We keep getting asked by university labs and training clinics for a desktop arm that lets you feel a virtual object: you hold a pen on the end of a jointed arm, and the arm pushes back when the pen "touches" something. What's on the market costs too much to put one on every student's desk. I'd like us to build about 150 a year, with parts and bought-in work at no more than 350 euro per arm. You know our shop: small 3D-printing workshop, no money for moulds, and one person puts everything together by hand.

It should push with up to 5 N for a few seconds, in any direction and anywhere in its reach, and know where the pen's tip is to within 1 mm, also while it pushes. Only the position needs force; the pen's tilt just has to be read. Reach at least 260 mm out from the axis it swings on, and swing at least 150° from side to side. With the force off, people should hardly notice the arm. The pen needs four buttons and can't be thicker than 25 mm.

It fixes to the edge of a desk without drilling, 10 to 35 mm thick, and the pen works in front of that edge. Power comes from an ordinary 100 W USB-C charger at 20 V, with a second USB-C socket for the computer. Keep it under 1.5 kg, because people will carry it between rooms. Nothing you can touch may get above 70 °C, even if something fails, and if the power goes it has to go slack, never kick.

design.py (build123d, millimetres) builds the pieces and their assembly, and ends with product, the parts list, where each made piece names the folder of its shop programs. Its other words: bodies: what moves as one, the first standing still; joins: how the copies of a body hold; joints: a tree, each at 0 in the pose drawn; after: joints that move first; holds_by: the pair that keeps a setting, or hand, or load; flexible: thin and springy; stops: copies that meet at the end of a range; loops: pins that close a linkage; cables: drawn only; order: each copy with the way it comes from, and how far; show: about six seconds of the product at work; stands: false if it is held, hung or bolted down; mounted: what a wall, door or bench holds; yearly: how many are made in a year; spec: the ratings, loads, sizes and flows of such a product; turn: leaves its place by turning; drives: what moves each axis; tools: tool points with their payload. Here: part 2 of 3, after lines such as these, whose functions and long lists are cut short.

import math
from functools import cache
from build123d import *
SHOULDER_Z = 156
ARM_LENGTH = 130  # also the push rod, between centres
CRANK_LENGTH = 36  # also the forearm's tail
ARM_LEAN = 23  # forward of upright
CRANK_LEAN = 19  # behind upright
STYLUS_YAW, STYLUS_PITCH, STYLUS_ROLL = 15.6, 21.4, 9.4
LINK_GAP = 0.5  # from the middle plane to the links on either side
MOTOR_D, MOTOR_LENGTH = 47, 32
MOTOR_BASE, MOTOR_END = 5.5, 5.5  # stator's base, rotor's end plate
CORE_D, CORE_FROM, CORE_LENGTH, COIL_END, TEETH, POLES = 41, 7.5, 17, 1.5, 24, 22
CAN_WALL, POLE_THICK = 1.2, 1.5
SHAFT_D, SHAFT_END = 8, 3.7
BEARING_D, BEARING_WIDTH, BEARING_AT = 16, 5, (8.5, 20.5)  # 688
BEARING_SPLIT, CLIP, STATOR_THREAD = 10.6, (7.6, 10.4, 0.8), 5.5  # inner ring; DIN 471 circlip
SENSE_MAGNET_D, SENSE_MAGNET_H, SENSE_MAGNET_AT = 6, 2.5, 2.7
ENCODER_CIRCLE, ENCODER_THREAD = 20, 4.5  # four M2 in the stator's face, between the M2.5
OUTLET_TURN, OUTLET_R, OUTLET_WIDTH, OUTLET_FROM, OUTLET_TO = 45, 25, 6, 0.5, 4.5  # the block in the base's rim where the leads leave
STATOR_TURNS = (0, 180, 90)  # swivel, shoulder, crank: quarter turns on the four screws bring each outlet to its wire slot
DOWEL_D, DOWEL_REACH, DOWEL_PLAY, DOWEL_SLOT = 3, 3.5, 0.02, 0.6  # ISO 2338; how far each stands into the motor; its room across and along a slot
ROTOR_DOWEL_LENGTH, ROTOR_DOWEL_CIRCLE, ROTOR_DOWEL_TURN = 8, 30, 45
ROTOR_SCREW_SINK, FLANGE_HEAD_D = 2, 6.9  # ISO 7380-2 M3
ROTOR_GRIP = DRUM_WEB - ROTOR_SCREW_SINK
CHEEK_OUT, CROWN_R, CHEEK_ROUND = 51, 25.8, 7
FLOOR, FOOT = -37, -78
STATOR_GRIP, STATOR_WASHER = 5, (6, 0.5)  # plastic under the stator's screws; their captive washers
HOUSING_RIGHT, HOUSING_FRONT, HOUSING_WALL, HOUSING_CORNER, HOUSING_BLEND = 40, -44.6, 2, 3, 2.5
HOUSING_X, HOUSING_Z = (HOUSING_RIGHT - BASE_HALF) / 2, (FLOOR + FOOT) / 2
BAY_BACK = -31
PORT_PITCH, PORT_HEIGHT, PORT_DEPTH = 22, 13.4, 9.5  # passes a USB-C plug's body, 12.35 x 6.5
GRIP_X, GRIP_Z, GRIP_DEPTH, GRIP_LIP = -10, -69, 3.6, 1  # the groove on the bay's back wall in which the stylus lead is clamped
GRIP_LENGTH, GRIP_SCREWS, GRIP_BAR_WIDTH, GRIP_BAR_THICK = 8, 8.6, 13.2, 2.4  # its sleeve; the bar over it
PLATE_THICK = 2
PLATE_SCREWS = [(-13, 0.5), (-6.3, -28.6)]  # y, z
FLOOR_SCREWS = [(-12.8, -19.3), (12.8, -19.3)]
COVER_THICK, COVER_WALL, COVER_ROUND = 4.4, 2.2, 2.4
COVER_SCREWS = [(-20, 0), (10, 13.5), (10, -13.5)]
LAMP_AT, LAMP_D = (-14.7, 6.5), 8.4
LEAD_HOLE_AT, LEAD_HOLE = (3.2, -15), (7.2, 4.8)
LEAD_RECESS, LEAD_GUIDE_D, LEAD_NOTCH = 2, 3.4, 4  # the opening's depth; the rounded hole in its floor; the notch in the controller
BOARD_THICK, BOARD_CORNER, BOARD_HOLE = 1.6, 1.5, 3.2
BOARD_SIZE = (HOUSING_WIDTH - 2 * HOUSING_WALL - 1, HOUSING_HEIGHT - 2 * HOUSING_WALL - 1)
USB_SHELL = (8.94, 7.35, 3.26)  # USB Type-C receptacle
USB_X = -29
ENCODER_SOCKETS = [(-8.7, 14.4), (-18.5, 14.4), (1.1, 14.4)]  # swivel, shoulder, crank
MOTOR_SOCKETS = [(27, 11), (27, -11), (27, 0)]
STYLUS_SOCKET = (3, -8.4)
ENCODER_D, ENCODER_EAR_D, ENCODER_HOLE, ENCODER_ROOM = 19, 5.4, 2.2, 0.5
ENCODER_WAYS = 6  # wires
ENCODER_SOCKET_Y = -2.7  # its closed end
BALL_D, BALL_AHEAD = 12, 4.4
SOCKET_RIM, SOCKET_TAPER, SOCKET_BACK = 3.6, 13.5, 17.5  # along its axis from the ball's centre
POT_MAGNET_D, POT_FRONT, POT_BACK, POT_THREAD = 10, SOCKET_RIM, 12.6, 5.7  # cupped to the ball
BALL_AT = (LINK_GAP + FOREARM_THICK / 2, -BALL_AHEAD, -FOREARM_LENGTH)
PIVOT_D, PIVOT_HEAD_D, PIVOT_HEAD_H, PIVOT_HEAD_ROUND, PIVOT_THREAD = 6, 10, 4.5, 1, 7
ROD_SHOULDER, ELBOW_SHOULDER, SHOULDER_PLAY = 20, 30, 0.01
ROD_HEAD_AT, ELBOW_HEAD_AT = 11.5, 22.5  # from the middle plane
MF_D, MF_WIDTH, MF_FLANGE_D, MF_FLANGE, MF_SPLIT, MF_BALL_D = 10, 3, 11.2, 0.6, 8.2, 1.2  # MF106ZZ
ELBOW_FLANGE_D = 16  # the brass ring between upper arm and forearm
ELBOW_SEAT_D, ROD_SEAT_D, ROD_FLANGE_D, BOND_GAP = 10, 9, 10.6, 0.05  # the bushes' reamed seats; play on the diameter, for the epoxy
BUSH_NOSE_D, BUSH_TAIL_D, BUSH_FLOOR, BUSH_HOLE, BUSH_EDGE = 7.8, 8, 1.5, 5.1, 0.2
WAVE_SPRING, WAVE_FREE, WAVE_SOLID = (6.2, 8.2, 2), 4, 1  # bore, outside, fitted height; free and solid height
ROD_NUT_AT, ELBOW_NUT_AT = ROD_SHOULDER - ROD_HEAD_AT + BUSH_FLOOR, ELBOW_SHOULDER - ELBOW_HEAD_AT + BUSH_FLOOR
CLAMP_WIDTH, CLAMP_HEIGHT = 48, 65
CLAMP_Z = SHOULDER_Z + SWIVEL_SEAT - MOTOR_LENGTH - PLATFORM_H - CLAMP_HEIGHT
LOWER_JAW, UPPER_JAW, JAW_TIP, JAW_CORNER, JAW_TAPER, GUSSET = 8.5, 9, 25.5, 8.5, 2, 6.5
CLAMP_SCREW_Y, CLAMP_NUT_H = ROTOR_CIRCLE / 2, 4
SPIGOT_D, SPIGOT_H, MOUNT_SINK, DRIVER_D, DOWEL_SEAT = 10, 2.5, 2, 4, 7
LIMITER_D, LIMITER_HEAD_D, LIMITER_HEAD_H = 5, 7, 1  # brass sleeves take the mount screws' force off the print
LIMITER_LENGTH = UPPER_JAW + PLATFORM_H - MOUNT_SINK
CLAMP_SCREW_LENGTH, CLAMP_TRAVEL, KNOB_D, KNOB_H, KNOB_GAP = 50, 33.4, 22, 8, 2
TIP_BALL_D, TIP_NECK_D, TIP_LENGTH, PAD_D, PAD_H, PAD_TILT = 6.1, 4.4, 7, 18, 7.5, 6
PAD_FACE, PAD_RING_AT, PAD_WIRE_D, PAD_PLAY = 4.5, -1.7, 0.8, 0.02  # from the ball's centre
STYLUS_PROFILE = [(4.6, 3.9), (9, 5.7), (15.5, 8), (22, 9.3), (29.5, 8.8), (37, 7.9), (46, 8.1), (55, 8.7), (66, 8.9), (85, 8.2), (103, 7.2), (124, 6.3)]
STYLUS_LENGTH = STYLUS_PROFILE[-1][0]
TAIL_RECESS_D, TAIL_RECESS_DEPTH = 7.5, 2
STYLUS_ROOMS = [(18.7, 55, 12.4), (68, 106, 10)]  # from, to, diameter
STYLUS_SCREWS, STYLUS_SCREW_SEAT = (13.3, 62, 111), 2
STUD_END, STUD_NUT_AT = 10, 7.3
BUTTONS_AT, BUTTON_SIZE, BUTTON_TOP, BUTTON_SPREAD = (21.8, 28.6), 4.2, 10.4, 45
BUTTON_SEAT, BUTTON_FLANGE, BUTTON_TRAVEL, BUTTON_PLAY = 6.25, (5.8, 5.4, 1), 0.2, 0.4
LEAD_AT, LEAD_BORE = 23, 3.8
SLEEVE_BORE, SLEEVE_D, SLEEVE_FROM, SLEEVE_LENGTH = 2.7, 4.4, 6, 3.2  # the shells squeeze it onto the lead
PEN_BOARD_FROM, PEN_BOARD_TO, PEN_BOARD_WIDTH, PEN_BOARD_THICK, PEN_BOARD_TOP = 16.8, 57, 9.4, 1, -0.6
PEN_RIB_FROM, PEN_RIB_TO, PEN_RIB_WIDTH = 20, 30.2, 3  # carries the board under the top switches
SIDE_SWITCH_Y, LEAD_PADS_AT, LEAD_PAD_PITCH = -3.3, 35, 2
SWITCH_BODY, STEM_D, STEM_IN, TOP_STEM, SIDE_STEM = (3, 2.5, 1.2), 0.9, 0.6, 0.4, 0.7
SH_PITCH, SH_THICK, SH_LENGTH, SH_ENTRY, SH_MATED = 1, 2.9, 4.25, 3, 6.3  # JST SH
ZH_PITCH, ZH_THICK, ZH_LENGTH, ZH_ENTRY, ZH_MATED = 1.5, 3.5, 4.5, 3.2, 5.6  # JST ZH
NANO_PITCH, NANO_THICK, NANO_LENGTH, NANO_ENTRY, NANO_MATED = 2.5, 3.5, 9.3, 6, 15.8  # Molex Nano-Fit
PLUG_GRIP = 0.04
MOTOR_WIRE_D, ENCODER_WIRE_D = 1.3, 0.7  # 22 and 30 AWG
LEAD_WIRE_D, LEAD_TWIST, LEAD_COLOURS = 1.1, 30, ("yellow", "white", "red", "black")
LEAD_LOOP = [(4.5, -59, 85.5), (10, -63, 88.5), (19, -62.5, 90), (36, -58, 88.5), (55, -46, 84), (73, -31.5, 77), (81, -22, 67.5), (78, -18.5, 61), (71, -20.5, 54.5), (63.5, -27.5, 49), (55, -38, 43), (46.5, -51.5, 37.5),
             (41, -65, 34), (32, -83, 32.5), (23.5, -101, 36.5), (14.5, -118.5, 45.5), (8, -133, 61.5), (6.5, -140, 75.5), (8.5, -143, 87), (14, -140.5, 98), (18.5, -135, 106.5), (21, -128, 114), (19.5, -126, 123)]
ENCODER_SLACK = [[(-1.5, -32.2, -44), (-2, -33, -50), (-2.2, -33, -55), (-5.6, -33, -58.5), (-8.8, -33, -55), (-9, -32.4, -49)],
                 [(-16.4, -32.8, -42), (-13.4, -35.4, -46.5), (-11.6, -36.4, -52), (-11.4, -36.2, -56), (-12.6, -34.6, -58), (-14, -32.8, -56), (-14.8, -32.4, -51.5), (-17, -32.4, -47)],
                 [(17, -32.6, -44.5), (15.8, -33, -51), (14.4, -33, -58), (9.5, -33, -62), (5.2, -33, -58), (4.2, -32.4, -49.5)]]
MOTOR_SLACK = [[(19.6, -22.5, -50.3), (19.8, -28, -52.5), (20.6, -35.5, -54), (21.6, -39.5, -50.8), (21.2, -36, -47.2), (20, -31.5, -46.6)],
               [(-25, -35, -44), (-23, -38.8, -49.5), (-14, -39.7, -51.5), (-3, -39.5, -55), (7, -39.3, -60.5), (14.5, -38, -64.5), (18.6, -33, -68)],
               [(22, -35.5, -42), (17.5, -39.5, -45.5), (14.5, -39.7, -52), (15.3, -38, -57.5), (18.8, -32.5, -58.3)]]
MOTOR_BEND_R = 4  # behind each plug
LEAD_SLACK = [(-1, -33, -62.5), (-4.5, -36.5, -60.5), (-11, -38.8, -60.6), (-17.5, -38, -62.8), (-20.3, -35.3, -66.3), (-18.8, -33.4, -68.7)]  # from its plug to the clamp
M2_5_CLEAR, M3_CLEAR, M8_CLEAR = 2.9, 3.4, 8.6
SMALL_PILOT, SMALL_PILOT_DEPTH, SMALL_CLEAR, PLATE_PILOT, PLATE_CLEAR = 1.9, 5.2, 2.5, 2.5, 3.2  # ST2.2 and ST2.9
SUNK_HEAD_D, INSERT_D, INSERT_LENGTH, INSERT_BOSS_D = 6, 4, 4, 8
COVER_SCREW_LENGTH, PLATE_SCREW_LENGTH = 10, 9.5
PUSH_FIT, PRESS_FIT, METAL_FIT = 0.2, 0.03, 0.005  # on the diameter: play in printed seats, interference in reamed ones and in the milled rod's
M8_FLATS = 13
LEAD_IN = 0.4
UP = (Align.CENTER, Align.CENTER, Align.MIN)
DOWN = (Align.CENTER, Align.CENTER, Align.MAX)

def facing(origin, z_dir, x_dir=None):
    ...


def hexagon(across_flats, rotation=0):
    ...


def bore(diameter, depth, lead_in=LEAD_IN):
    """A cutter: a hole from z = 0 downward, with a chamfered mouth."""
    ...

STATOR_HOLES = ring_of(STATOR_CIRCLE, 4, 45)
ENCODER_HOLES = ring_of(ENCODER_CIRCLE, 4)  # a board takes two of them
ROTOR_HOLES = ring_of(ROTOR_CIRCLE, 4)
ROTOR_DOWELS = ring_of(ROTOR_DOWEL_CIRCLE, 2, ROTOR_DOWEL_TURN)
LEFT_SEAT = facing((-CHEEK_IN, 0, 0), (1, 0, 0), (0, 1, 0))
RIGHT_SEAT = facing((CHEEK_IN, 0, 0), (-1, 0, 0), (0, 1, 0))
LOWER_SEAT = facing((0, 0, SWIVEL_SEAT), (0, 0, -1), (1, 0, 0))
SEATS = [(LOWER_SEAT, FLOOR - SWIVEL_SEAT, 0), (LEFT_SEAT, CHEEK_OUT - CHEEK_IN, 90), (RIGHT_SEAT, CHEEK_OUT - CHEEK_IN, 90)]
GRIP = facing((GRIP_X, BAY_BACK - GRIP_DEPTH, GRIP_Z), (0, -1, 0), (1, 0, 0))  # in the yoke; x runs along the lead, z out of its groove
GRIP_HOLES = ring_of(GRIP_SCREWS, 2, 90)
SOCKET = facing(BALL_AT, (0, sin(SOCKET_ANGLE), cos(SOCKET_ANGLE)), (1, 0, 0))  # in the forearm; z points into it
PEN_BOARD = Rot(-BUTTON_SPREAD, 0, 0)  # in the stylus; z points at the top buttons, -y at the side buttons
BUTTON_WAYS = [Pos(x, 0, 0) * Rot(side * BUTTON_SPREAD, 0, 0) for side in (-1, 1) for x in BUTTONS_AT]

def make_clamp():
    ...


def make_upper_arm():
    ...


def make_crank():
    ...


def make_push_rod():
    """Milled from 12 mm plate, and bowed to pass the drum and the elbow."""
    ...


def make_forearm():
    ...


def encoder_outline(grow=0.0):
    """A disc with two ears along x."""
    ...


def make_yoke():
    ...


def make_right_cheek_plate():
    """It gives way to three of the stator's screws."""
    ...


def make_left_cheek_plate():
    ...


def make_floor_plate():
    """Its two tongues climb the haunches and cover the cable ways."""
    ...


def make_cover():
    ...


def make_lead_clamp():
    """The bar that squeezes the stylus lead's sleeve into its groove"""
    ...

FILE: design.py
def stylus_shell(side):
    """Half of the pen. side: 1 carries the buttons, -1 takes the screws' heads."""
    with BuildPart(mode=Mode.PRIVATE) as shell:
        with BuildSketch() as section:
            with BuildLine():
                Spline(*STYLUS_PROFILE)
                floor = STYLUS_LENGTH - TAIL_RECESS_DEPTH
                Polyline(STYLUS_PROFILE[-1], (STYLUS_LENGTH, TAIL_RECESS_D / 2), (floor, TAIL_RECESS_D / 2 - 1), (floor, 0), (STYLUS_PROFILE[0][0], 0), STYLUS_PROFILE[0])
            make_face()
            fillet(section.vertices().sort_by_distance(STYLUS_PROFILE[-1])[0], 1.3)
        revolve(axis=Axis((0, 0, 0), (side, 0, 0)), revolution_arc=180)
        Sphere(BALL_D / 2, rotation=(0, 90, 0), mode=Mode.SUBTRACT)
        for start, end, diameter in (*STYLUS_ROOMS, (0, STUD_END + 0.6, 3.2)):
            with Locations(facing((start, 0, 0), (1, 0, 0), (0, 1, 0))):
                Cylinder(diameter / 2, end - start, align=UP, mode=Mode.SUBTRACT)
        with BuildSketch(Plane.YZ.offset(STUD_NUT_AT)):
            add(hexagon(5.5 + PUSH_FIT, 30))
        extrude(amount=2.4 + PUSH_FIT, mode=Mode.SUBTRACT)
        # the slanted board lies in a notch at either end of the room
        corners = [(PEN_BOARD * Pos(0, y * (PEN_BOARD_WIDTH + PUSH_FIT) / 2, PEN_BOARD_TOP - PEN_BOARD_THICK / 2 + z * (PEN_BOARD_THICK + PUSH_FIT) / 2)).position for y, z in ((-1, -1), (-1, 1), (1, 1), (1, -1))]
        bearing = [(p.Y, p.Z) for p in (corners[:3] if side > 0 else [corners[2], corners[3], corners[0]])]
        with BuildSketch(Plane.YZ.offset(PEN_BOARD_FROM - PUSH_FIT / 2)):
            Polygon(*bearing, (bearing[-1][0], -side * 10), (bearing[0][0], -side * 10), align=None)
        extrude(amount=PEN_BOARD_TO - PEN_BOARD_FROM + PUSH_FIT, dir=(1, 0, 0), mode=Mode.SUBTRACT)
        with Locations(facing((LEAD_AT, 0, 0), (0, -1, 0), (1, 0, 0))):
            Cylinder(LEAD_BORE / 2, 12, align=UP, mode=Mode.SUBTRACT)
    return shell.part


def make_stylus_front():
    with BuildPart() as shell:
        add(stylus_shell(1))
        for way in BUTTON_WAYS:
            with BuildSketch(Plane(way)):
                RectangleRounded(BUTTON_SIZE + 0.5, BUTTON_SIZE + 0.5, 1.5)
            extrude(amount=BUTTON_TOP + 1, mode=Mode.SUBTRACT)
        for way in BUTTON_WAYS[::2]:
            with Locations(way * Pos((BUTTONS_AT[1] - BUTTONS_AT[0]) / 2, 0, 0)):
                Box(BUTTONS_AT[1] - BUTTONS_AT[0] + BUTTON_FLANGE[0] + 0.4, BUTTON_FLANGE[1] + 0.6, BUTTON_SEAT + BUTTON_PLAY, align=UP, mode=Mode.SUBTRACT)
        with Locations(*[(x, 0, 0) for x in STYLUS_SCREWS]):
            Cylinder(SMALL_PILOT / 2, SMALL_PILOT_DEPTH, align=UP, mode=Mode.SUBTRACT)
    return shell.part


def make_stylus_back():
    with BuildPart() as shell:
        add(stylus_shell(-1))
        with Locations(PEN_BOARD * Pos(PEN_RIB_FROM, 0, PEN_BOARD_TOP - PEN_BOARD_THICK)):
            Box(PEN_RIB_TO - PEN_RIB_FROM, PEN_RIB_WIDTH, STYLUS_ROOMS[0][2] / 2 - 1, align=(Align.MIN, Align.CENTER, Align.MAX))
        with Locations(*[facing((x, 0, -10), (0, 0, -1)) for x in STYLUS_SCREWS]):
            CounterBoreHole(SMALL_CLEAR / 2, 2.3, 10 - STYLUS_SCREW_SEAT, 11)
    return shell.part


def make_lamp_window():
    """A thimble over the status lamp; its flange is trapped between cover and controller."""
    r, flange = LAMP_D / 2, COVER_THICK - COVER_WALL - 0.3
    with BuildPart() as window:
        with BuildSketch(Plane.XZ):
            Polygon((3, 0), (r + 0.7, 0), (r + 0.7, flange), (r, flange), (r, COVER_THICK - 0.3), (r - 0.3, COVER_THICK), (0, COVER_THICK), (0, COVER_THICK - 1.2), (1.8, COVER_THICK - 1.2), (3, flange - 0.1), align=None)
        revolve(axis=Axis.Z)
    return window.part


def button(foot):
    """z = 0 is the pen's axis; foot: where it meets its switch."""
    length, width, thick = BUTTON_FLANGE
    with BuildPart(mode=Mode.PRIVATE) as cap:
        with BuildSketch(Plane.XY.offset(BUTTON_SEAT)):
            RectangleRounded(BUTTON_SIZE, BUTTON_SIZE, 1.3)
        extrude(amount=BUTTON_TOP - BUTTON_SEAT)
        chamfer(cap.faces().sort_by(Axis.Z)[-1].edges(), 0.5)
        with BuildSketch(Plane.XY.offset(BUTTON_SEAT)):
            RectangleRounded(length, width, 1.3)
        extrude(amount=-thick)
        if foot < BUTTON_SEAT - thick - 0.01:
            with Locations((0, 0, foot)):
                Cylinder(1.4, BUTTON_SEAT - foot, align=UP)
    return cap.part


def make_top_button():
    return button(PEN_BOARD_TOP + SWITCH_BODY[2] + TOP_STEM)


def make_side_button():
    return button(SWITCH_BODY[1] / 2 + SIDE_STEM - SIDE_SWITCH_Y)


# ================================================================ turned pieces
def bush(seat_d, flange_d, length):
    """z = 0 is the middle plane between the links, and the face of the flange; the nose above it bears a bearing's inner ring, the tail the nut."""
    r, nose, tail, floor = (seat_d - BOND_GAP) / 2, BUSH_NOSE_D / 2, BUSH_TAIL_D / 2, BUSH_FLOOR - length
    with BuildPart(mode=Mode.PRIVATE) as part:
        with BuildSketch(Plane.XZ):
            Polygon((0, LINK_GAP), (0, -length), (tail, -length), (r, r - tail - length), (r, -LINK_GAP), (flange_d / 2, -LINK_GAP), (flange_d / 2, 0), (nose, 0), (nose, LINK_GAP), align=None)
        revolve(axis=Axis.Z)
        with Locations((0, 0, LINK_GAP)):
            add(bore(PIVOT_D, LINK_GAP - floor, BUSH_EDGE), mode=Mode.SUBTRACT)
        Cylinder(BUSH_HOLE / 2, length, align=DOWN, mode=Mode.SUBTRACT)
    return part.part


def make_elbow_bush():
    return bush(ELBOW_SEAT_D, ELBOW_FLANGE_D, ELBOW_NUT_AT)


def make_rod_bush():
    return bush(ROD_SEAT_D, ROD_FLANGE_D, ROD_NUT_AT)


# ================================================================ circuit boards, bare
def make_controller_board():
    """Its y points down the housing. The stylus lead passes through a notch in its lower edge."""
    with BuildPart() as board:
        with BuildSketch():
            with Locations((HOUSING_X, 0)):
                RectangleRounded(*BOARD_SIZE, BOARD_CORNER)
            SlotCenterPoint((LEAD_HOLE_AT[0], BOARD_SIZE[1] / 2), (LEAD_HOLE_AT[0], -LEAD_HOLE_AT[1]), LEAD_NOTCH, mode=Mode.SUBTRACT)
            with Locations(*COVER_SCREWS):
                Circle(BOARD_HOLE / 2, mode=Mode.SUBTRACT)
        extrude(amount=BOARD_THICK)
    return board.part


def make_encoder_board():
    with BuildPart() as board:
        with BuildSketch():
            add(encoder_outline())
            with Locations(*ENCODER_HOLES[::2]):
                Circle(ENCODER_HOLE / 2, mode=Mode.SUBTRACT)
        extrude(amount=BOARD_THICK)
    return board.part


def make_stylus_board():
    """x is measured from the ball's centre."""
    with BuildPart() as board:
        with Locations((PEN_BOARD_FROM, 0, 0)):
            Box(PEN_BOARD_TO - PEN_BOARD_FROM, PEN_BOARD_WIDTH, PEN_BOARD_THICK, align=(Align.MIN, Align.CENTER, Align.MIN))
    return board.part


# ================================================================ bought parts
def dowel_slot():
    """A cutter: a slot along x from z = 0 downward, with a chamfered mouth, in which a dowel only takes torque."""
    with BuildPart(mode=Mode.PRIVATE) as cutter:
        with BuildSketch():
            SlotCenterToCenter(DOWEL_SLOT, DOWEL_D + DOWEL_PLAY)
        extrude(amount=-DOWEL_REACH - 0.5)
        with BuildSketch():
            SlotCenterToCenter(DOWEL_SLOT, DOWEL_D + DOWEL_PLAY + 0.6)
        extrude(amount=-0.3, taper=45)
    return cutter.part


def make_motor_stator():
    """Base with the outlet of the leads, bearing tube, and the toothed core with its coils."""
    tube_top, core_middle = BEARING_AT[1] + BEARING_WIDTH, CORE_FROM + CORE_LENGTH / 2
    with BuildPart() as stator:
        Cylinder(MOTOR_D / 2, MOTOR_BASE, align=UP)
        chamfer(stator.edges().filter_by(GeomType.CIRCLE), 0.2)
        with Locations(Rot(0, 0, OUTLET_TURN) * Pos(0, 0, OUTLET_FROM)):
            Box(OUTLET_R, OUTLET_WIDTH, OUTLET_TO - OUTLET_FROM, align=(Align.MIN, Align.CENTER, Align.MIN))
        Cylinder(BEARING_D / 2 + 2, tube_top, align=UP)
        with Locations((0, 0, core_middle)):
            Cylinder(12, CORE_LENGTH)
            with PolarLocations(16, TEETH):
                Box(8.4, 2.2, CORE_LENGTH)
                Box(6, 3.2, CORE_LENGTH + 2 * COIL_END)
        with BuildSketch(Plane.XY.offset(CORE_FROM)):
            Circle(CORE_D / 2)
            Circle(CORE_D / 2 - 1, mode=Mode.SUBTRACT)
            with PolarLocations(CORE_D / 2, TEETH, 180 / TEETH):
                Rectangle(4, 1.2, mode=Mode.SUBTRACT)
        extrude(amount=CORE_LENGTH)
        Cylinder(BEARING_D / 2 - 1, tube_top, align=UP, mode=Mode.SUBTRACT)
        Cylinder(BEARING_D / 2, BEARING_AT[0] + BEARING_WIDTH, align=UP, mode=Mode.SUBTRACT)
        with Locations((0, 0, BEARING_AT[1])):
            Cylinder(BEARING_D / 2, BEARING_WIDTH, align=UP, mode=Mode.SUBTRACT)
        with Locations(*STATOR_HOLES):
            Cylinder(2.5 / 2, STATOR_THREAD, align=UP, mode=Mode.SUBTRACT)
        with Locations(*ENCODER_HOLES):
            Cylinder(2 / 2, ENCODER_THREAD, align=UP, mode=Mode.SUBTRACT)
    return stator.part


def make_motor_rotor():
    """Can with its magnets, end plate and shaft."""
    plate, hub, can = MOTOR_LENGTH - MOTOR_END, BEARING_AT[1] + BEARING_WIDTH, MOTOR_D / 2 - CAN_WALL
    groove = BEARING_AT[0] - CLIP[2] - 0.1
    with BuildPart() as rotor:
        with BuildSketch(Plane.XZ):
            Polygon((0, SENSE_MAGNET_AT + SENSE_MAGNET_H), (SENSE_MAGNET_D / 2 + 0.02, SENSE_MAGNET_AT + SENSE_MAGNET_H), (SENSE_MAGNET_D / 2 + 0.02, SHAFT_END), (SHAFT_D / 2 - 0.3, SHAFT_END), (SHAFT_D / 2, SHAFT_END + 0.3),
                    (SHAFT_D / 2, groove), (CLIP[0] / 2, groove), (CLIP[0] / 2, BEARING_AT[0]), (SHAFT_D / 2, BEARING_AT[0]), (SHAFT_D / 2, hub), (5.1, hub), (5.1, plate),
                    (can, plate), (can, MOTOR_BASE + 0.5), (MOTOR_D / 2, MOTOR_BASE + 0.5), (MOTOR_D / 2, MOTOR_LENGTH - 0.8), (MOTOR_D / 2 - 0.8, MOTOR_LENGTH), (0, MOTOR_LENGTH), align=None)
        revolve(axis=Axis.Z)
        with BuildSketch(Plane.XY.offset(CORE_FROM)):
            Circle(can + 0.5)
            Circle(can - POLE_THICK, mode=Mode.SUBTRACT)
            with PolarLocations(can - POLE_THICK / 2, POLES):
                Rectangle(2 * POLE_THICK, 1, mode=Mode.SUBTRACT)
        extrude(amount=CORE_LENGTH)
        with Locations(*[(x, y, MOTOR_LENGTH) for x, y in ROTOR_HOLES]):
            Hole(3 / 2, MOTOR_END)
        with Locations((0, 0, MOTOR_LENGTH)):
            add(bore(SPIGOT_D + 2 * PUSH_FIT, SPIGOT_H + 0.5, 0.3), mode=Mode.SUBTRACT)
            with Locations(ROTOR_DOWELS[0]):
                add(bore(DOWEL_D + DOWEL_PLAY, DOWEL_REACH + 0.5, 0.3), mode=Mode.SUBTRACT)
            with PolarLocations(ROTOR_DOWEL_CIRCLE / 2, 1, ROTOR_DOWEL_TURN + 180):
                add(dowel_slot(), mode=Mode.SUBTRACT)
    return rotor.part


def tube(inside, outside, length, edge=0.0):
    with BuildPart(mode=Mode.PRIVATE) as ring:
        Cylinder(outside / 2, length, align=UP)
        if edge:
            chamfer(ring.edges().filter_by(GeomType.CIRCLE), edge)
        if inside:
            Cylinder(inside / 2, length, align=UP, mode=Mode.SUBTRACT)
    return ring.part


def make_bearing_outer_ring():
    return tube(BEARING_SPLIT + 0.2, BEARING_D, BEARING_WIDTH, 0.3)


def make_bearing_inner_ring():
    return tube(SHAFT_D, BEARING_SPLIT, BEARING_WIDTH)


def make_motor_circlip():
    with BuildPart() as clip:
        add(tube(*CLIP))
        with Locations((CLIP[0] / 2, 0, 0)):
            Box(CLIP[1] / 2, 1.5, 3 * CLIP[2], mode=Mode.SUBTRACT)
    return clip.part


def make_encoder_magnet():
    return tube(0, SENSE_MAGNET_D, SENSE_MAGNET_H, 0.15)


def make_socket_magnet():
    """z = 0 is the ball's centre."""
    with BuildPart() as magnet:
        with Locations((0, 0, POT_FRONT)):
            add(tube(0, POT_MAGNET_D, POT_BACK - POT_FRONT, 0.1))
        Sphere(BALL_D / 2, rotation=(0, 90, 0), mode=Mode.SUBTRACT)
        with Locations((0, 0, POT_BACK)):
            Hole(3 / 2, POT_THREAD)
    return magnet.part


def make_ball():
    with BuildPart() as ball:
        Sphere(BALL_D / 2)
        Cylinder(3 / 2, STUD_END, align=UP)
    return ball.part


def make_pivot_outer_ring():
    """z = 0 is the flanged face."""
    with BuildPart() as ring:
        add(tube(MF_SPLIT + 0.2, MF_D, MF_WIDTH, 0.1))
        add(tube(MF_SPLIT + 0.2, MF_FLANGE_D, MF_FLANGE))
        with Locations((0, 0, MF_WIDTH / 2)):
            Torus((PIVOT_D + MF_D) / 4, MF_BALL_D / 2)
    return ring.part


def make_pivot_inner_ring():
    with BuildPart() as ring:
        add(tube(PIVOT_D, MF_SPLIT, MF_WIDTH))
        with Locations((0, 0, MF_WIDTH / 2)):
            Torus((PIVOT_D + MF_D) / 4, MF_BALL_D / 2, mode=Mode.SUBTRACT)
    return ring.part


def make_wave_spring():
    return tube(*WAVE_SPRING)


def make_rotor_dowel():
    return tube(0, DOWEL_D, ROTOR_DOWEL_LENGTH, 0.3)


def make_mount_sleeve():
    """z = 0 is the face of its head; the knurl is left off"""
    with BuildPart() as sleeve:
        add(tube(M3_CLEAR, LIMITER_D, LIMITER_LENGTH, 0.2))
        add(tube(M3_CLEAR, LIMITER_HEAD_D, LIMITER_HEAD_H))
    return sleeve.part


def make_clamp_screw():
    """Thumb screw with a star knob and a ball end; z = 0 is the knob's shoulder."""
    ball_at = CLAMP_SCREW_LENGTH - TIP_BALL_D / 2
    with BuildPart() as thumb_screw:
        with BuildSketch() as star:
            Circle(KNOB_D / 2)
            with PolarLocations(KNOB_D / 2 + 2.2, 6, 30):
                Circle(4, mode=Mode.SUBTRACT)
            fillet(star.vertices(), 1.5)
        extrude(amount=-KNOB_H)
        Cylinder(8 / 2, CLAMP_SCREW_LENGTH - TIP_LENGTH, align=UP)
        chamfer(thumb_screw.faces().sort_by(Axis.Z)[-1].edges(), 0.8)
        Cylinder(TIP_NECK_D / 2, ball_at, align=UP)
        with Locations((0, 0, ball_at)):
            Sphere(TIP_BALL_D / 2)
    return thumb_screw.part


def make_clamp_pad():
    """z = 0 is the centre of the screw's ball."""
    r, low = TIP_BALL_D / 2 + PAD_PLAY, PAD_FACE - PAD_H
    with BuildPart() as pad:
        with BuildSketch(Plane.XZ):
            Polygon((r + LEAD_IN, low), (r + 2, low), (r + 2, PAD_FACE - 3.5), (PAD_D / 2, PAD_FACE - 2), (PAD_D / 2, PAD_FACE - LEAD_IN), (PAD_D / 2 - LEAD_IN, PAD_FACE), (0, PAD_FACE), (0, 0), (r, 0), (r, low + LEAD_IN), align=None)
            Circle(r, mode=Mode.SUBTRACT)
            with Locations((r, PAD_RING_AT)):
                Rectangle(2 * PAD_WIRE_D, PAD_WIRE_D, mode=Mode.SUBTRACT)
        revolve(axis=Axis.Z)
    return pad.part


def make_pad_ring():
    with BuildPart() as ring:
        with BuildSketch(Plane.XZ):
            with Locations((TIP_BALL_D / 2, PAD_RING_AT)):
                Circle(PAD_WIRE_D / 2)
        revolve(axis=Axis.Z, revolution_arc=330)
    return ring.part


def make_lead_sleeve():
    return tube(SLEEVE_BORE, SLEEVE_D, SLEEVE_LENGTH)


def make_grip_sleeve():
    return tube(SLEEVE_BORE, SLEEVE_D, GRIP_LENGTH)


def make_insert():
    with BuildPart() as insert:
        Cylinder(INSERT_D / 2, INSERT_LENGTH, align=DOWN)
        Hole(3 / 2)
    return insert.part

def screw(d, length, head, head_d, head_h, key=0.0, shoulder=None, washer=None):
    """head: "cap", "plain" (a shoulder screw's, whose rim is rounded), "round", "flanged" or "sunk"; key: its hexagon socket, or a cross recess if 0. The shank points down from the bearing face (a sunk head's top)."""
    r, top = d / 2, 0 if head == "sunk" else head_h
    with BuildPart(mode=Mode.PRIVATE) as part:
        with BuildSketch(Plane.XZ):
            outline = {"cap": [(r, 0), (head_d / 2, 0), (head_d / 2, 0.9 * top), (head_d / 2 - 0.1 * top, top)],
                       "plain": [(r, 0), (head_d / 2, 0), (head_d / 2, top)],
                       "round": [(r, 0), (head_d / 2, 0), (head_d / 2, 0.2 * top), (0.42 * head_d, 0.6 * top), (0.25 * head_d, top)],
                       "flanged": [(r, 0), (head_d / 2, 0), (head_d / 2, 0.4 * top), (0.37 * head_d, 0.4 * top), (0.3 * head_d, 0.8 * top), (0.2 * head_d, top)],
                       "sunk": [(r, r - head_d / 2), (head_d / 2, 0)]}[head]
            Polygon((0, -length), (0.75 * r, -length), (r, 0.25 * r - length), *outline, (0, top), align=None)
        revolve(axis=Axis.Z)
        if shoulder:
            fillet(part.faces().sort_by(Axis.Z)[-1].edges(), PIVOT_HEAD_ROUND)
            Cylinder((PIVOT_D - SHOULDER_PLAY) / 2, shoulder, align=DOWN)
        if washer:
            Cylinder(washer[0] / 2, washer[1], align=DOWN)
        with BuildSketch(Plane.XY.offset(top)):
            if key:
                add(hexagon(key))
            else:
                Rectangle(0.5 * head_d, 0.12 * head_d)
                Rectangle(0.12 * head_d, 0.5 * head_d)
        extrude(amount=-0.6 * head_h, mode=Mode.SUBTRACT)
    return part.part


def nut(d, across_flats, height, collar=0.0):
    with BuildPart(mode=Mode.PRIVATE) as part:
        extrude(hexagon(across_flats), amount=height)
        if collar:
            Cylinder(0.46 * across_flats, height + collar, align=UP)
        Cylinder(d / 2, height + collar, align=UP, mode=Mode.SUBTRACT)
    return part.part


def make_stator_screw():
    return screw(2.5, 10, "cap", 4.5, 2.5, 2, washer=STATOR_WASHER)


def make_encoder_screw():
    return screw(2, 5, "cap", 3.8, 2, 1.5)


def make_rotor_screw():
    return screw(3, 8, "flanged", FLANGE_HEAD_D, 1.65, 2)


def make_mount_screw():
    return screw(3, 14, "flanged", FLANGE_HEAD_D, 1.65, 2)


def make_magnet_screw():
    return screw(3, 10, "cap", 5.5, 3, 2.5)


def make_cover_screw():
    return screw(3, COVER_SCREW_LENGTH, "sunk", SUNK_HEAD_D - 0.2, 1.65)


def make_plate_screw():
    return screw(2.9, PLATE_SCREW_LENGTH, "sunk", SUNK_HEAD_D - 0.5, 1.7)


def make_small_screw():
    return screw(2.2, 6.5, "round", 4.2, 1.83)


def make_rod_pivot_screw():
    return screw(5, ROD_SHOULDER + PIVOT_THREAD, "plain", PIVOT_HEAD_D, PIVOT_HEAD_H, 3, ROD_SHOULDER)


def make_elbow_pivot_screw():
    return screw(5, ELBOW_SHOULDER + PIVOT_THREAD, "plain", PIVOT_HEAD_D, PIVOT_HEAD_H, 3, ELBOW_SHOULDER)


def make_pivot_nut():
    return nut(5, 8, 3.5, 1.5)


def make_clamp_nut():
    return nut(8, M8_FLATS, CLAMP_NUT_H)


def make_ball_nut():
    return nut(3, 5.5, 2.4)


def make_usb_socket():
    """USB Type-C receptacle, mouth 8.34 x 2.56 toward +y."""
    width, length, height = USB_SHELL
    with BuildPart() as socket:
        mouth = Plane((0, length / 2, height / 2), x_dir=(1, 0, 0), z_dir=(0, -1, 0))
        with BuildSketch(mouth):
            RectangleRounded(width, height, 1.4)
        extrude(amount=length)
        with BuildSketch(mouth):
            RectangleRounded(8.34, 2.56, 1.15)
            Rectangle(6.7, 0.7, mode=Mode.SUBTRACT)
        extrude(amount=6.2, mode=Mode.SUBTRACT)
    return socket.part


def header(ways, pitch, thick, length, entry):
    """A header, its mouth toward +z and off the middle, which keys the plug."""
    with BuildPart(mode=Mode.PRIVATE) as socket:
        Box((ways - 1) * pitch + 3, thick, length, align=UP)
        with Locations((0, 0.25, length)):
            Box((ways - 1) * pitch + 1.6, thick - 1.3, entry, align=DOWN, mode=Mode.SUBTRACT)
    return socket.part


def header_plug(ways, pitch, thick, length, entry, mated):
    """Drawn as it sits in its header."""
    with BuildPart(mode=Mode.PRIVATE) as plug:
        with Locations((0, 0.25, length)):
            Box((ways - 1) * pitch + 1.6, thick - 1.3 + PLUG_GRIP, entry, align=DOWN)
        with Locations((0, 0, length)):
            Box((ways - 1) * pitch + 2, thick - 0.1, mated - length, align=UP)
    return plug.part


def make_encoder_socket():
    return header(ENCODER_WAYS, SH_PITCH, SH_THICK, SH_LENGTH, SH_ENTRY)


def make_encoder_plug():
    return header_plug(ENCODER_WAYS, SH_PITCH, SH_THICK, SH_LENGTH, SH_ENTRY, SH_MATED)


def make_stylus_socket():
    return header(4, ZH_PITCH, ZH_THICK, ZH_LENGTH, ZH_ENTRY)


def make_stylus_plug():
    return header_plug(4, ZH_PITCH, ZH_THICK, ZH_LENGTH, ZH_ENTRY, ZH_MATED)


def make_motor_socket():
    """Its latch's catch stands on the side of +y."""
    with BuildPart() as socket:
        add(header(3, NANO_PITCH, NANO_THICK, NANO_LENGTH, NANO_ENTRY))
        with Locations((0, NANO_THICK / 2, NANO_LENGTH - 2)):
            Box(2.5, 1, 1.5, align=(Align.CENTER, Align.MIN, Align.CENTER))
    return socket.part


def make_motor_plug():
    with BuildPart() as plug:
        add(header_plug(3, NANO_PITCH, NANO_THICK, NANO_LENGTH, NANO_ENTRY, NANO_MATED))
        with Locations((0, NANO_THICK / 2, NANO_LENGTH + 2)):
            Box(3, 4, 1.2)
        with Locations((0, NANO_THICK / 2 + 2, NANO_LENGTH + 1)):
            Box(4, 1, 9)
    return plug.part


def switch_body(mouth):
    with BuildPart(mode=Mode.PRIVATE) as body:
        Box(*SWITCH_BODY, align=UP)
        with Locations(mouth):
            Cylinder(STEM_D / 2 + 0.03, STEM_IN + BUTTON_TRAVEL, align=DOWN, mode=Mode.SUBTRACT)
    return body.part


def make_top_switch():
    return switch_body(Pos(0, 0, SWITCH_BODY[2]))


def make_side_switch():
    return switch_body(facing((0, -SWITCH_BODY[1] / 2, SWITCH_BODY[2] / 2), (0, -1, 0)))


def make_top_stem():
    return tube(0, STEM_D, STEM_IN + TOP_STEM)


def make_side_stem():
    return tube(0, STEM_D, STEM_IN + SIDE_STEM)


# ================================================================ places
YOKE = Pos(0, 0, SHOULDER_Z)
ARM = YOKE * Rot(ARM_LEAN, 0, 0)
CRANK = YOKE * Rot(-CRANK_LEAN, 0, 0)
FOREARM = Pos((ARM * Pos(0, 0, ARM_LENGTH)).position) * Rot(-CRANK_LEAN, 0, 0)
ROD = Pos((CRANK * Pos(0, 0, CRANK_LENGTH)).position) * Rot(ARM_LEAN, 0, 0)
BALL = (FOREARM * Pos(BALL_AT)).position
STYLUS = Pos(BALL) * Rot(0, 0, STYLUS_YAW - 90) * Rot(0, -STYLUS_PITCH, 0) * Rot(90 - STYLUS_ROLL, 0, 0)
CLAMP = Pos(0, 0, CLAMP_Z)
COVER = YOKE * facing((0, HOUSING_FRONT, HOUSING_Z), (0, -1, 0), (1, 0, 0))
CONTROLLER = YOKE * facing((0, HOUSING_FRONT, HOUSING_Z), (0, 1, 0), (1, 0, 0))
STYLUS_BOARD = STYLUS * PEN_BOARD * Pos(0, 0, PEN_BOARD_TOP - PEN_BOARD_THICK)
FLIP = Rot(180, 0, 0)

# swivel, shoulder, crank
STATORS = [YOKE * seat * Rot(0, 0, turn) for (seat, _, _), turn in zip(SEATS, STATOR_TURNS)]
ROTORS = [YOKE * LOWER_SEAT, ARM * LEFT_SEAT, CRANK * RIGHT_SEAT]
ENCODERS = [YOKE * seat * Rot(0, 0, turn) * Pos(0, 0, -BOARD_THICK) for seat, _, turn in SEATS]
ENCODER_ENDS = [place * facing((0, ENCODER_SOCKET_Y, -SH_THICK / 2), (0, 1, 0), (1, 0, 0)) for place in ENCODERS]
CONTROLLER_ENDS = [CONTROLLER * Pos(x, -z, BOARD_THICK) for x, z in ENCODER_SOCKETS]
MOTOR_ENDS = [CONTROLLER * Pos(x, -z, BOARD_THICK) * Rot(0, 0, -90) for x, z in MOTOR_SOCKETS]
LEAD_END = CONTROLLER * Pos(STYLUS_SOCKET[0], -STYLUS_SOCKET[1], BOARD_THICK)
GRIP_SLEEVE = YOKE * facing((GRIP_X - GRIP_LENGTH / 2, BAY_BACK - LEAD_BORE / 2, GRIP_Z), (1, 0, 0))
ROTOR_SCREW_AT = MOTOR_LENGTH + ROTOR_GRIP

# elbow, top of the rod, foot of the rod; z runs along +x
PIVOTS = [place * facing((0, 0, z), (1, 0, 0), (0, 0, 1)) for place, z in ((ARM, ARM_LENGTH), (FOREARM, CRANK_LENGTH), (CRANK, CRANK_LENGTH))]
# Each pivot's z from the link that holds the bush to the screw's head, and the flanged faces of its two bearings
SPINDLES = [PIVOTS[0], PIVOTS[1] * FLIP, PIVOTS[2] * FLIP]
HEADS_AT, NUTS_AT = (ELBOW_HEAD_AT, ROD_HEAD_AT, ROD_HEAD_AT), (ELBOW_NUT_AT, ROD_NUT_AT, ROD_NUT_AT)
SPRINGS = [place * Pos(0, 0, z - WAVE_SPRING[2]) for place, z in zip(SPINDLES, HEADS_AT)]
PIVOT_BEARINGS = [face for spindle, spring in zip(SPINDLES, SPRINGS) for face in (spindle * Pos(0, 0, LINK_GAP), spring * FLIP)]
MOUNTS = [CLAMP * Pos(x, y, CLAMP_HEIGHT - UPPER_JAW + MOUNT_SINK) for x, y in ROTOR_HOLES]
CLAMP_SCREW = CLAMP * Pos(0, CLAMP_SCREW_Y, -KNOB_GAP)
CLAMP_PAD = CLAMP_SCREW * Pos(0, 0, CLAMP_SCREW_LENGTH - TIP_BALL_D / 2)


def copies(name, *numbers):
    return [f"{name}-{n}" for n in numbers]


def run(body, place, *stops):
    """Points of a cable on one body: (where, which way), in the coordinates of place."""
    return [[body, list((place * Pos(at)).position), list(((place * Pos(way)).position - place.position).normalized())] for at, way in stops]


def laid(points):
    """Stops for run along a row of points, each headed from the one before it to the one after."""
    row = [Vector(p) for p in (points[0], *points, points[-1])]
    return [(at, after - before) for before, at, after in zip(row, row[1:], row[2:])]


def strand(points, lay, turn, twist=0):
    """One wire of a bundle whose middle runs through points. lay: how far off that middle; turn, twist: degrees round it, and more at each point."""
    wire, across = [], Vector(1, 0, 0)
    for n, (body, at, way) in enumerate(points):
        way = Vector(way)
        across = (across - way * across.dot(way)).normalized()
        out = across.rotate(Axis((0, 0, 0), way), turn + n * twist) * lay
        wire.append([body, list(Vector(at) + out), list((way + way.cross(out) * (2 * math.pi / LEAD_TWIST if twist else 0)).normalized())])
    return wire


def encoder_wire(k, n):
    """Wire n of six, from encoder k's plug to the controller's."""
    side, across = (0, -1, 1)[k], (n - (ENCODER_WAYS - 1) / 2) * SH_PITCH
    if side:
        way = [((side * 44, -7.2, -1.6), (side * 0.85, -0.1, -0.5)), ((side * 48.2, -8.7, -10.3), (0, -0.55, -0.83)), ((side * 46.5, -15.6, -20.5), (-side * 0.15, -0.3, -0.95)), ((side * 43, -16.2, -29), (-side * 0.55, -0.05, -0.8)),
               ((side * 30, -15.9, -38.4), (-side * 0.95, 0, -0.3)), ((side * 19.2, -27.5, -41.6), (-side * 0.1, -1, -0.1))]
    else:
        way = [((0, -11, -41.6), (0, -1, 0.2)), ((0, -27, -41), (0, -1, 0))]
    return (run("yoke", ENCODER_ENDS[k], ((across, 0, SH_MATED), (0, 0, 1))) + strand(run("yoke", YOKE, *way, *laid(ENCODER_SLACK[k])), 1.02 * ENCODER_WIRE_D, 360 / ENCODER_WAYS * n)
            + run("yoke", CONTROLLER_ENDS[k], ((-across, 0, SH_MATED), (0, 0, -1))))


def motor_wire(k, n):
    """Phase n of three, from the outlet of stator k to its plug on the controller."""
    side, outlet = (0, -1, 1)[k], run("yoke", STATORS[k] * Rot(0, 0, OUTLET_TURN), ((OUTLET_R, 0, (OUTLET_FROM + OUTLET_TO) / 2), (1, 0, 0)))
    way = [((side * 33, -19.5, -27), (-side * 0.15, 0.05, -1)), ((side * 30.6, -19.6, -39.2), (-side * 0.4, -0.35, -0.85)), ((side * 23.5, -29, -41.6), (0, -1, -0.15))] if side else []
    bend = run("yoke", MOTOR_ENDS[k], ((0, -2 * MOTOR_BEND_R, NANO_MATED), (0, 0, 1)), ((0, -MOTOR_BEND_R, NANO_MATED + MOTOR_BEND_R), (0, 1, 0)))
    return strand(outlet + run("yoke", YOKE, *way, *laid(MOTOR_SLACK[k])) + bend, 0.58 * MOTOR_WIRE_D, 120 * n) + run("yoke", MOTOR_ENDS[k], (((n - 1) * NANO_PITCH, 0, NANO_MATED), (0, 0, -1)))


def lead_wire(n):
    """Wire n of the twisted four, from its plug on the controller through the clamp and the cover to its pad under the stylus board."""
    ends = run("yoke", COVER, ((*LEAD_HOLE_AT, COVER_THICK - LEAD_RECESS), (0, 0, 1))) + run("stylus", STYLUS, ((LEAD_AT, -SLEEVE_FROM - SLEEVE_LENGTH, 0), (0, 1, 0)))
    middle = Edge.make_spline([Vector(p) for p in (ends[0][1], *LEAD_LOOP, ends[1][1])], [Vector(end[2]) for end in ends], scale=False)
    steps = round(middle.length / LEAD_TWIST) * 4
    loop = [["yoke" if k < 0.6 * steps else "stylus", middle @ (k / steps), middle % (k / steps)] for k in range(1, steps)]
    sleeve = ends[1:] + run("stylus", STYLUS, ((LEAD_AT, -SLEEVE_FROM, 0), (0, 1, 0)))
    inside = (run("yoke", YOKE, *laid(LEAD_SLACK)) + run("yoke", GRIP_SLEEVE, *[((0, 0, z), (0, 0, 1)) for z in (-GRIP_LIP, GRIP_LENGTH + GRIP_LIP)])
              + run("yoke", COVER, ((*LEAD_HOLE_AT, -2 * BOARD_THICK), (0, 0, 1))) + ends[:1])
    return (run("yoke", LEAD_END, (((n - 1.5) * ZH_PITCH, 0, ZH_MATED), (0, 0, 1))) + strand(inside, 0.71 * LEAD_WIRE_D, 90 * n) + strand(loop, LEAD_WIRE_D, 90 * n, 90) + strand(sleeve, 0.71 * LEAD_WIRE_D, 90 * n)
            + strand(run("stylus", STYLUS_BOARD, ((PEN_RIB_TO - 3.5, -3.2, -1.6), (1, 0, 0)), ((PEN_RIB_TO, -3.15, -1.7), (1, 0.15, 0))), 0.71 * LEAD_WIRE_D, 90 * n)
            + run("stylus", STYLUS_BOARD, ((LEAD_PADS_AT, (n - 1.5) * LEAD_PAD_PITCH, 0), (0.6, n / 3, 1))))


if __name__ == "__main__":
    stator, rotor, inner_ring, outer_ring, circlip = make_motor_stator(), make_motor_rotor(), make_bearing_inner_ring(), make_bearing_outer_ring(), make_motor_circlip()
    magnet, encoder, encoder_screw, socket, plug, usb = make_encoder_magnet(), make_encoder_board(), make_encoder_screw(), make_encoder_socket(), make_encoder_plug(), make_usb_socket()
    stator_screw, rotor_screw, mount_screw, small_screw, plate_screw = make_stator_screw(), make_rotor_screw(), make_mount_screw(), make_small_screw(), make_plate_screw()
    cover_screw, insert, rotor_dowel, mount_sleeve, motor_socket, motor_plug = make_cover_screw(), make_insert(), make_rotor_dowel(), make_mount_sleeve(), make_motor_socket(), make_motor_plug()
    pivot_outer, pivot_inner, spring, rod_bush, pivot_nut, rod_screw = make_pivot_outer_ring(), make_pivot_inner_ring(), make_wave_spring(), make_rod_bush(), make_pivot_nut(), make_rod_pivot_screw()
    top_button, side_button, top_switch, side_switch, top_stem, side_stem = make_top_button(), make_side_button(), make_top_switch(), make_side_switch(), make_top_stem(), make_side_stem()
    assembly = Compound(children=[
        CLAMP * make_clamp(),  # Clamp-1
        CLAMP * Pos(0, CLAMP_SCREW_Y, LOWER_JAW - CLAMP_NUT_H) * make_clamp_nut(),  # Clamp nut-1
        CLAMP_SCREW * make_clamp_screw(),  # Clamp screw-1
        CLAMP_PAD * make_clamp_pad(),  # Clamp pad-1
        CLAMP_PAD * make_pad_ring(),  # Pad snap ring-1
        *[place * mount_sleeve for place in MOUNTS],  # Mount sleeve
        *[place * FLIP * mount_screw for place in MOUNTS],  # Mount screw
        YOKE * make_yoke(),  # Yoke-1
        *[place * stator for place in STATORS],  # Motor stator
        *[place * rotor for place in ROTORS],  # Motor rotor
        *[place * Pos(0, 0, z) * outer_ring for place in STATORS for z in BEARING_AT],  # Motor bearing outer ring
        *[place * Pos(0, 0, z) * inner_ring for place in ROTORS for z in BEARING_AT],  # Motor bearing inner ring
        *[place * Pos(0, 0, BEARING_AT[0] - CLIP[2]) * circlip for place in ROTORS],  # Motor circlip
        *[place * Pos(0, 0, SENSE_MAGNET_AT) * magnet for place in ROTORS],  # Encoder magnet
        *[place * Pos(x, y, -STATOR_GRIP - STATOR_WASHER[1]) * FLIP * stator_screw for place in STATORS for x, y in STATOR_HOLES],  # Stator screw
        *[place * Pos(x, y, MOTOR_LENGTH - DOWEL_REACH) * rotor_dowel for place in ROTORS for x, y in ROTOR_DOWELS],  # Rotor dowel
        *[place * Pos(x, y, ROTOR_SCREW_AT) * rotor_screw for place in ROTORS[1:] for x, y in ROTOR_HOLES],  # Rotor screw
        *[place * encoder for place in ENCODERS],  # Encoder board
        *[place * Pos(x, y) * FLIP * encoder_screw for place in ENCODERS for x, y in ENCODER_HOLES[::2]],  # Encoder screw
        *[place * socket for place in ENCODER_ENDS],  # Encoder socket
        *[place * socket for place in CONTROLLER_ENDS],  # Controller socket
        *[place * plug for place in ENCODER_ENDS + CONTROLLER_ENDS],  # Encoder plug
        *[place * motor_socket for place in MOTOR_ENDS],  # Motor socket
        *[place * motor_plug for place in MOTOR_ENDS],  # Motor plug
        YOKE * make_left_cheek_plate(),  # Left cheek plate-1
        YOKE * make_right_cheek_plate(),  # Right cheek plate-1
        YOKE * Pos(0, 0, FLOOR) * make_floor_plate(),  # Floor plate-1
        *[YOKE * Pos(x, y, FLOOR + PLATE_THICK - 0.25) * plate_screw for x, y in FLOOR_SCREWS],  # Plate screw
        *[YOKE * facing((side * (CHEEK_OUT + PLATE_THICK - 0.25), y, z), (side, 0, 0)) * plate_screw for side in (-1, 1) for y, z in PLATE_SCREWS],  # Plate screw
        *[COVER * Pos(x, z, -BOARD_THICK) * insert for x, z in COVER_SCREWS],  # Insert
        CONTROLLER * make_controller_board(),  # Controller board-1
        *[CONTROLLER * Pos(USB_X, way * PORT_PITCH / 2, BOARD_THICK) * Rot(0, 0, 90) * usb for way in (-1, 1)],  # USB-C socket
        LEAD_END * make_stylus_socket(),  # Stylus socket-1
        LEAD_END * make_stylus_plug(),  # Stylus plug-1
        GRIP_SLEEVE * make_grip_sleeve(),  # Lead clamp sleeve-1
        YOKE * GRIP * make_lead_clamp(),  # Lead clamp-1
        *[YOKE * GRIP * Pos(x, y, GRIP_BAR_THICK) * small_screw for x, y in GRIP_HOLES],  # Lead clamp screw
        COVER * make_cover(),  # Cover-1
        COVER * Pos(*LAMP_AT) * make_lamp_window(),  # Lamp window-1
        *[COVER * Pos(x, z, COVER_THICK - 0.1) * cover_screw for x, z in COVER_SCREWS],  # Cover screw
        ARM * make_upper_arm(),  # Upper arm-1
        CRANK * make_crank(),  # Crank-1
        FOREARM * make_forearm(),  # Forearm-1
        ROD * make_push_rod(),  # Push rod-1
        SPINDLES[0] * Pos(0, 0, ELBOW_HEAD_AT) * make_elbow_pivot_screw(),  # Elbow pivot screw-1
        SPINDLES[0] * make_elbow_bush(),  # Elbow bush-1
        *[place * Pos(0, 0, ROD_HEAD_AT) * rod_screw for place in SPINDLES[1:]],  # Rod pivot screw
        *[place * FLIP * Pos(0, 0, z) * pivot_nut for place, z in zip(SPINDLES, NUTS_AT)],  # Pivot nut
        *[place * rod_bush for place in SPINDLES[1:]],  # Rod bush
        *[place * spring for place in SPRINGS],  # Wave spring
        *[place * pivot_outer for place in PIVOT_BEARINGS],  # Pivot bearing outer ring
        *[place * pivot_inner for place in PIVOT_BEARINGS],  # Pivot bearing inner ring
        FOREARM * SOCKET * make_socket_magnet(),  # Socket magnet-1
        FOREARM * SOCKET * Pos(0, 0, SOCKET_BACK) * make_magnet_screw(),  # Magnet screw-1
        STYLUS * Rot(0, 90, 0) * make_ball(),  # Ball-1
        STYLUS * facing((STUD_NUT_AT, 0, 0), (1, 0, 0), (0, 0, 1)) * make_ball_nut(),  # Ball nut-1
        STYLUS * make_stylus_front(),  # Stylus front shell-1
        STYLUS * make_stylus_back(),  # Stylus back shell-1
        *[STYLUS * Pos(x, 0, -STYLUS_SCREW_SEAT) * FLIP * small_screw for x in STYLUS_SCREWS],  # Stylus screw
        STYLUS * facing((LEAD_AT, -SLEEVE_FROM, 0), (0, -1, 0)) * make_lead_sleeve(),  # Lead sleeve-1
        STYLUS_BOARD * make_stylus_board(),  # Stylus board-1
        *[STYLUS * way * top_button for way in BUTTON_WAYS[:2]],  # Top button
        *[STYLUS * way * side_button for way in BUTTON_WAYS[2:]],  # Side button
        *[STYLUS_BOARD * Pos(x, 0, PEN_BOARD_THICK) * top_switch for x in BUTTONS_AT],  # Top switch
        *[STYLUS_BOARD * Pos(x, SIDE_SWITCH_Y, PEN_BOARD_THICK) * side_switch for x in BUTTONS_AT],  # Side switch
        *[STYLUS * way * Pos(0, 0, PEN_BOARD_TOP + SWITCH_BODY[2] - STEM_IN) * top_stem for way in BUTTON_WAYS[:2]],  # Top switch stem
        *[STYLUS * way * Pos(0, 0, SWITCH_BODY[1] / 2 - SIDE_SWITCH_Y - STEM_IN) * side_stem for way in BUTTON_WAYS[2:]],  # Side switch stem
    ])

X, Y, Z = Vector(1, 0, 0), Vector(0, 1, 0), Vector(0, 0, 1)


def toward(place, way=Z):
    """A direction of that place, in the product's frame."""
    return (place * Pos(way)).position - place.position


def put(names, way=None, travel=None, path=None):
    step = {"put": [names] if isinstance(names, str) else names}
    return step | ({"path": path} if path else {"from": way, "travel": travel} if way is not None else {})


def printed(folder, colour="black", material="PETG"):
    return {"folder": folder, "material": material, "finish": f"{colour} plastic"}


def male(d, pitch, start, end):
    return [{"male": True, "d": d, "pitch": pitch, "from": [0, 0, -start], "to": [0, 0, -end]}]


def tapped(d, pitch, holes, start, end):
    return [{"male": False, "d": d, "pitch": pitch, "from": [x, y, start], "to": [x, y, end]} for x, y in holes]


def shoulder_screw(length, grams):
    return {"bought": f"precision shoulder screw 6x{length} M5x{PIVOT_THREAD}", "material": "steel", "finish": "blackened steel", "grams": grams, "threads": male(5, 0.8, length, length + PIVOT_THREAD)}


def flanged_screw(length, grams):
    return {"bought": f"flanged button screw ISO 7380-2 M3x{length} with nylon patch", "material": "steel", "finish": "blackened steel", "grams": grams, "threads": male(3, 0.5, 0, length)}


def fixed_half(k):
    """What stands still of motor k: 0 swivel, 1 shoulder, 2 crank."""
    return [f"Motor stator-{k + 1}", *copies("Motor bearing outer ring", 2 * k + 1, 2 * k + 2)]


def turning_half(k):
    return [f"Motor rotor-{k + 1}", f"Motor circlip-{k + 1}", *copies("Motor bearing inner ring", 2 * k + 1, 2 * k + 2)]


def pivot_rings(k, ring):
    """Pivot k's two inner or outer rings: 0 elbow, 1 top of the rod, 2 its foot."""
    return copies(f"Pivot bearing {ring} ring", 2 * k + 1, 2 * k + 2)


def pivot_pin(k):
    """What stands still with pivot k's screw."""
    return [("Elbow pivot screw-1", "Rod pivot screw-1", "Rod pivot screw-2")[k], BUSHES[k], f"Pivot nut-{k + 1}", f"Wave spring-{k + 1}", *pivot_rings(k, "inner")]


def bearing_steps(k):
    return [put([outer, inner], -toward(place), 8) for outer, inner, place in zip(pivot_rings(k, "outer"), pivot_rings(k, "inner"), PIVOT_BEARINGS[2 * k:])]


def motor_steps(k, link=None):
    """Motor k takes its magnet and its link, and goes into its recess or down into its saddle; it comes out again the same way."""
    axis, name = toward(STATORS[k]), ("swivel motor", "shoulder motor", "crank motor")[k]
    steps = [put(fixed_half(k) + turning_half(k)), put(f"Encoder magnet-{k + 1}", -axis, 10)]
    if link:
        steps += [{"group": link, "steps": [put(f"{link}-1"), put(BUSHES[2 * k - 2], axis, 15), put(copies("Rotor dowel", 2 * k + 1, 2 * k + 2), -axis, 30)]}, put(f"@{link}", axis, 30), put(copies("Rotor screw", *range(4 * k - 3, 4 * k + 1)), axis, 12)]
    way_in = put(f"@{name}", path=[axis * LINK_GAP, 60 * Z]) if link else put(f"@{name}", axis, 40)
    return [{"group": name, "steps": steps}, way_in, put(copies("Stator screw", *range(4 * k + 1, 4 * k + 5)), -axis, 20)]


def plate_steps(k, plate):
    """Encoder k goes through its pocket onto the stator, and its white plate closes the pocket."""
    inward, pair = toward(ENCODERS[k]), (2 * k + 1, 2 * k + 2)
    return [{"group": f"encoder {k + 1}", "steps": [put(f"Encoder board-{k + 1}"), put(f"Encoder socket-{k + 1}", -inward, 5), put(f"Encoder plug-{k + 1}", toward(ENCODER_ENDS[k]), 10)]},
            put(f"@encoder {k + 1}", -inward, 20), put(copies("Encoder screw", *pair), -inward, 20), put(plate, -inward, 10), put(copies("Plate screw", *pair), -inward, 15)]


MOTOR = "brushless gimbal motor 47 x 32, 24N22P outrunner, core 41 x 17, 3.5 ohm, 0.25 N m/A, 20 V 4 W, 0.27 N m rated, 0.95 N m at 4 A for 10 s"
PAD = f"swivel thrust pad {PAD_D} with snap ring, for a ball end {TIP_BALL_D}"
PIVOT_BEARING = "flanged ball bearing MF106ZZ 6 x 10 x 3"
BUSHES = ("Elbow bush-1", "Rod bush-1", "Rod bush-2")
TOP_SWITCH, SIDE_SWITCH = "tactile switch B3U-1000P 1.5 N", "side-push tactile switch B3U-3000P 1.5 N"
BUTTONS = [(f"{row.lower()} button {n}", f"{row} button-{n}", f"{row} switch-{n}", f"{row} switch stem-{n}") for row in ("Top", "Side") for n in (1, 2)]
DRIVE = {"rated": 0.27, "peak": 0.95, "speed": 400, "brake": False}
OPENING = ARM_LEAN + CRANK_LEAN
PEN_FACE, SOCKET_IN = toward(STYLUS), toward(FOREARM * SOCKET)

product = {
    "name": "Desktop haptic stylus arm, three direct-drive axes",
    "yearly": 150,
    "pieces": {
        "Clamp": printed("clamp", material="ASA"),
        "Yoke": printed("yoke", material="ASA"),
        "Left cheek plate": printed("left_cheek_plate", "white", "ASA"),
        "Right cheek plate": printed("right_cheek_plate", "white", "ASA"),
        "Floor plate": printed("floor_plate", "white", "ASA"),
        "Cover": printed("cover"),
        "Lead clamp": printed("lead_clamp"),
        "Lamp window": printed("lamp_window", "white"),
        "Upper arm": printed("upper_arm", material="ASA"),
        "Crank": printed("crank", material="ASA"),
        "Push rod": {"folder": "push_rod", "material": "aluminium", "finish": "aluminium"},  # 6082
        "Forearm": printed("forearm"),
        "Stylus front shell": printed("stylus_front"),
        "Stylus back shell": printed("stylus_back"),
        "Top button": printed("top_button", "#f07c10"),
        "Side button": printed("side_button", "#f07c10"),
        "Elbow bush": {"folder": "elbow_bush", "material": "brass C360", "finish": "brass"},
        "Rod bush": {"folder": "rod_bush", "material": "brass C360", "finish": "brass"},
        "Controller board": {"folder": "controller_board", "material": "FR4", "finish": "green"},
        "Encoder board": {"folder": "encoder_board", "material": "FR4", "finish": "green"},
        "Stylus board": {"folder": "stylus_board", "material": "FR4", "finish": "green"},
        "Motor stator": {"bought": MOTOR, "material": "aluminium", "finish": "black paint", "inside": "copper", "grams": 125, "threads": tapped(2.5, 0.45, STATOR_HOLES, 0, STATOR_THREAD) + tapped(2, 0.4, ENCODER_HOLES, 0, ENCODER_THREAD)},
        "Motor rotor": {"bought": MOTOR, "material": "aluminium", "finish": "black paint", "grams": 78, "threads": tapped(3, 0.5, ROTOR_HOLES, MOTOR_LENGTH, MOTOR_LENGTH - MOTOR_END)},
        "Motor bearing outer ring": {"bought": MOTOR, "material": "steel", "finish": "steel", "grams": 2.7},
        "Motor bearing inner ring": {"bought": MOTOR, "material": "steel", "finish": "steel", "grams": 1.3},
        "Motor circlip": {"bought": MOTOR, "material": "steel", "finish": "blackened steel", "grams": 0.2},
        "Encoder magnet": {"bought": "MAGNET 6x2.5"},  # magnetised across its diameter
        "Socket magnet": {"bought": "neodymium socket of a 12 mm magnetic ball joint, 10 across, M3, 18 N", "material": "steel", "finish": "nickel", "grams": 4.3, "threads": tapped(3, 0.5, [(0, 0)], POT_BACK, POT_BACK - POT_THREAD)},
        "Ball": {"bought": "polished steel ball 12, M3 stud with nylon patch", "material": "steel", "finish": "chrome", "grams": 7.3, "threads": [{"male": True, "d": 3, "pitch": 0.5, "from": [0, 0, BALL_D / 2], "to": [0, 0, STUD_END]}]},
        "Pivot bearing outer ring": {"bought": PIVOT_BEARING, "material": "steel", "finish": "steel", "grams": 0.5},
        "Pivot bearing inner ring": {"bought": PIVOT_BEARING, "material": "steel", "finish": "steel", "grams": 0.3},
        "Wave spring": {"bought": f"five-turn wave spring {WAVE_SPRING[0]} x {WAVE_SPRING[1]}, free height {WAVE_FREE}, 15 N at {WAVE_SPRING[2]}, solid {WAVE_SOLID}", "material": "spring steel", "finish": "steel", "grams": 0.12},
        "Elbow pivot screw": shoulder_screw(ELBOW_SHOULDER, 10),

        "Rod pivot screw": shoulder_screw(ROD_SHOULDER, 7.8),
        "Pivot nut": {"bought": "nylon-insert locknut DIN 985 M5", "material": "steel", "finish": "zinc steel", "grams": 1.2, "threads": tapped(5, 0.8, [(0, 0)], 0, 5)},
        "Rotor dowel": {"bought": f"ISO2338 {DOWEL_D}x{ROTOR_DOWEL_LENGTH}"},
        "Mount sleeve": {"bought": f"knurled compression limiter with head, for M3, {LIMITER_D} x {LIMITER_LENGTH}, brass", "material": "brass", "finish": "brass", "grams": 1},
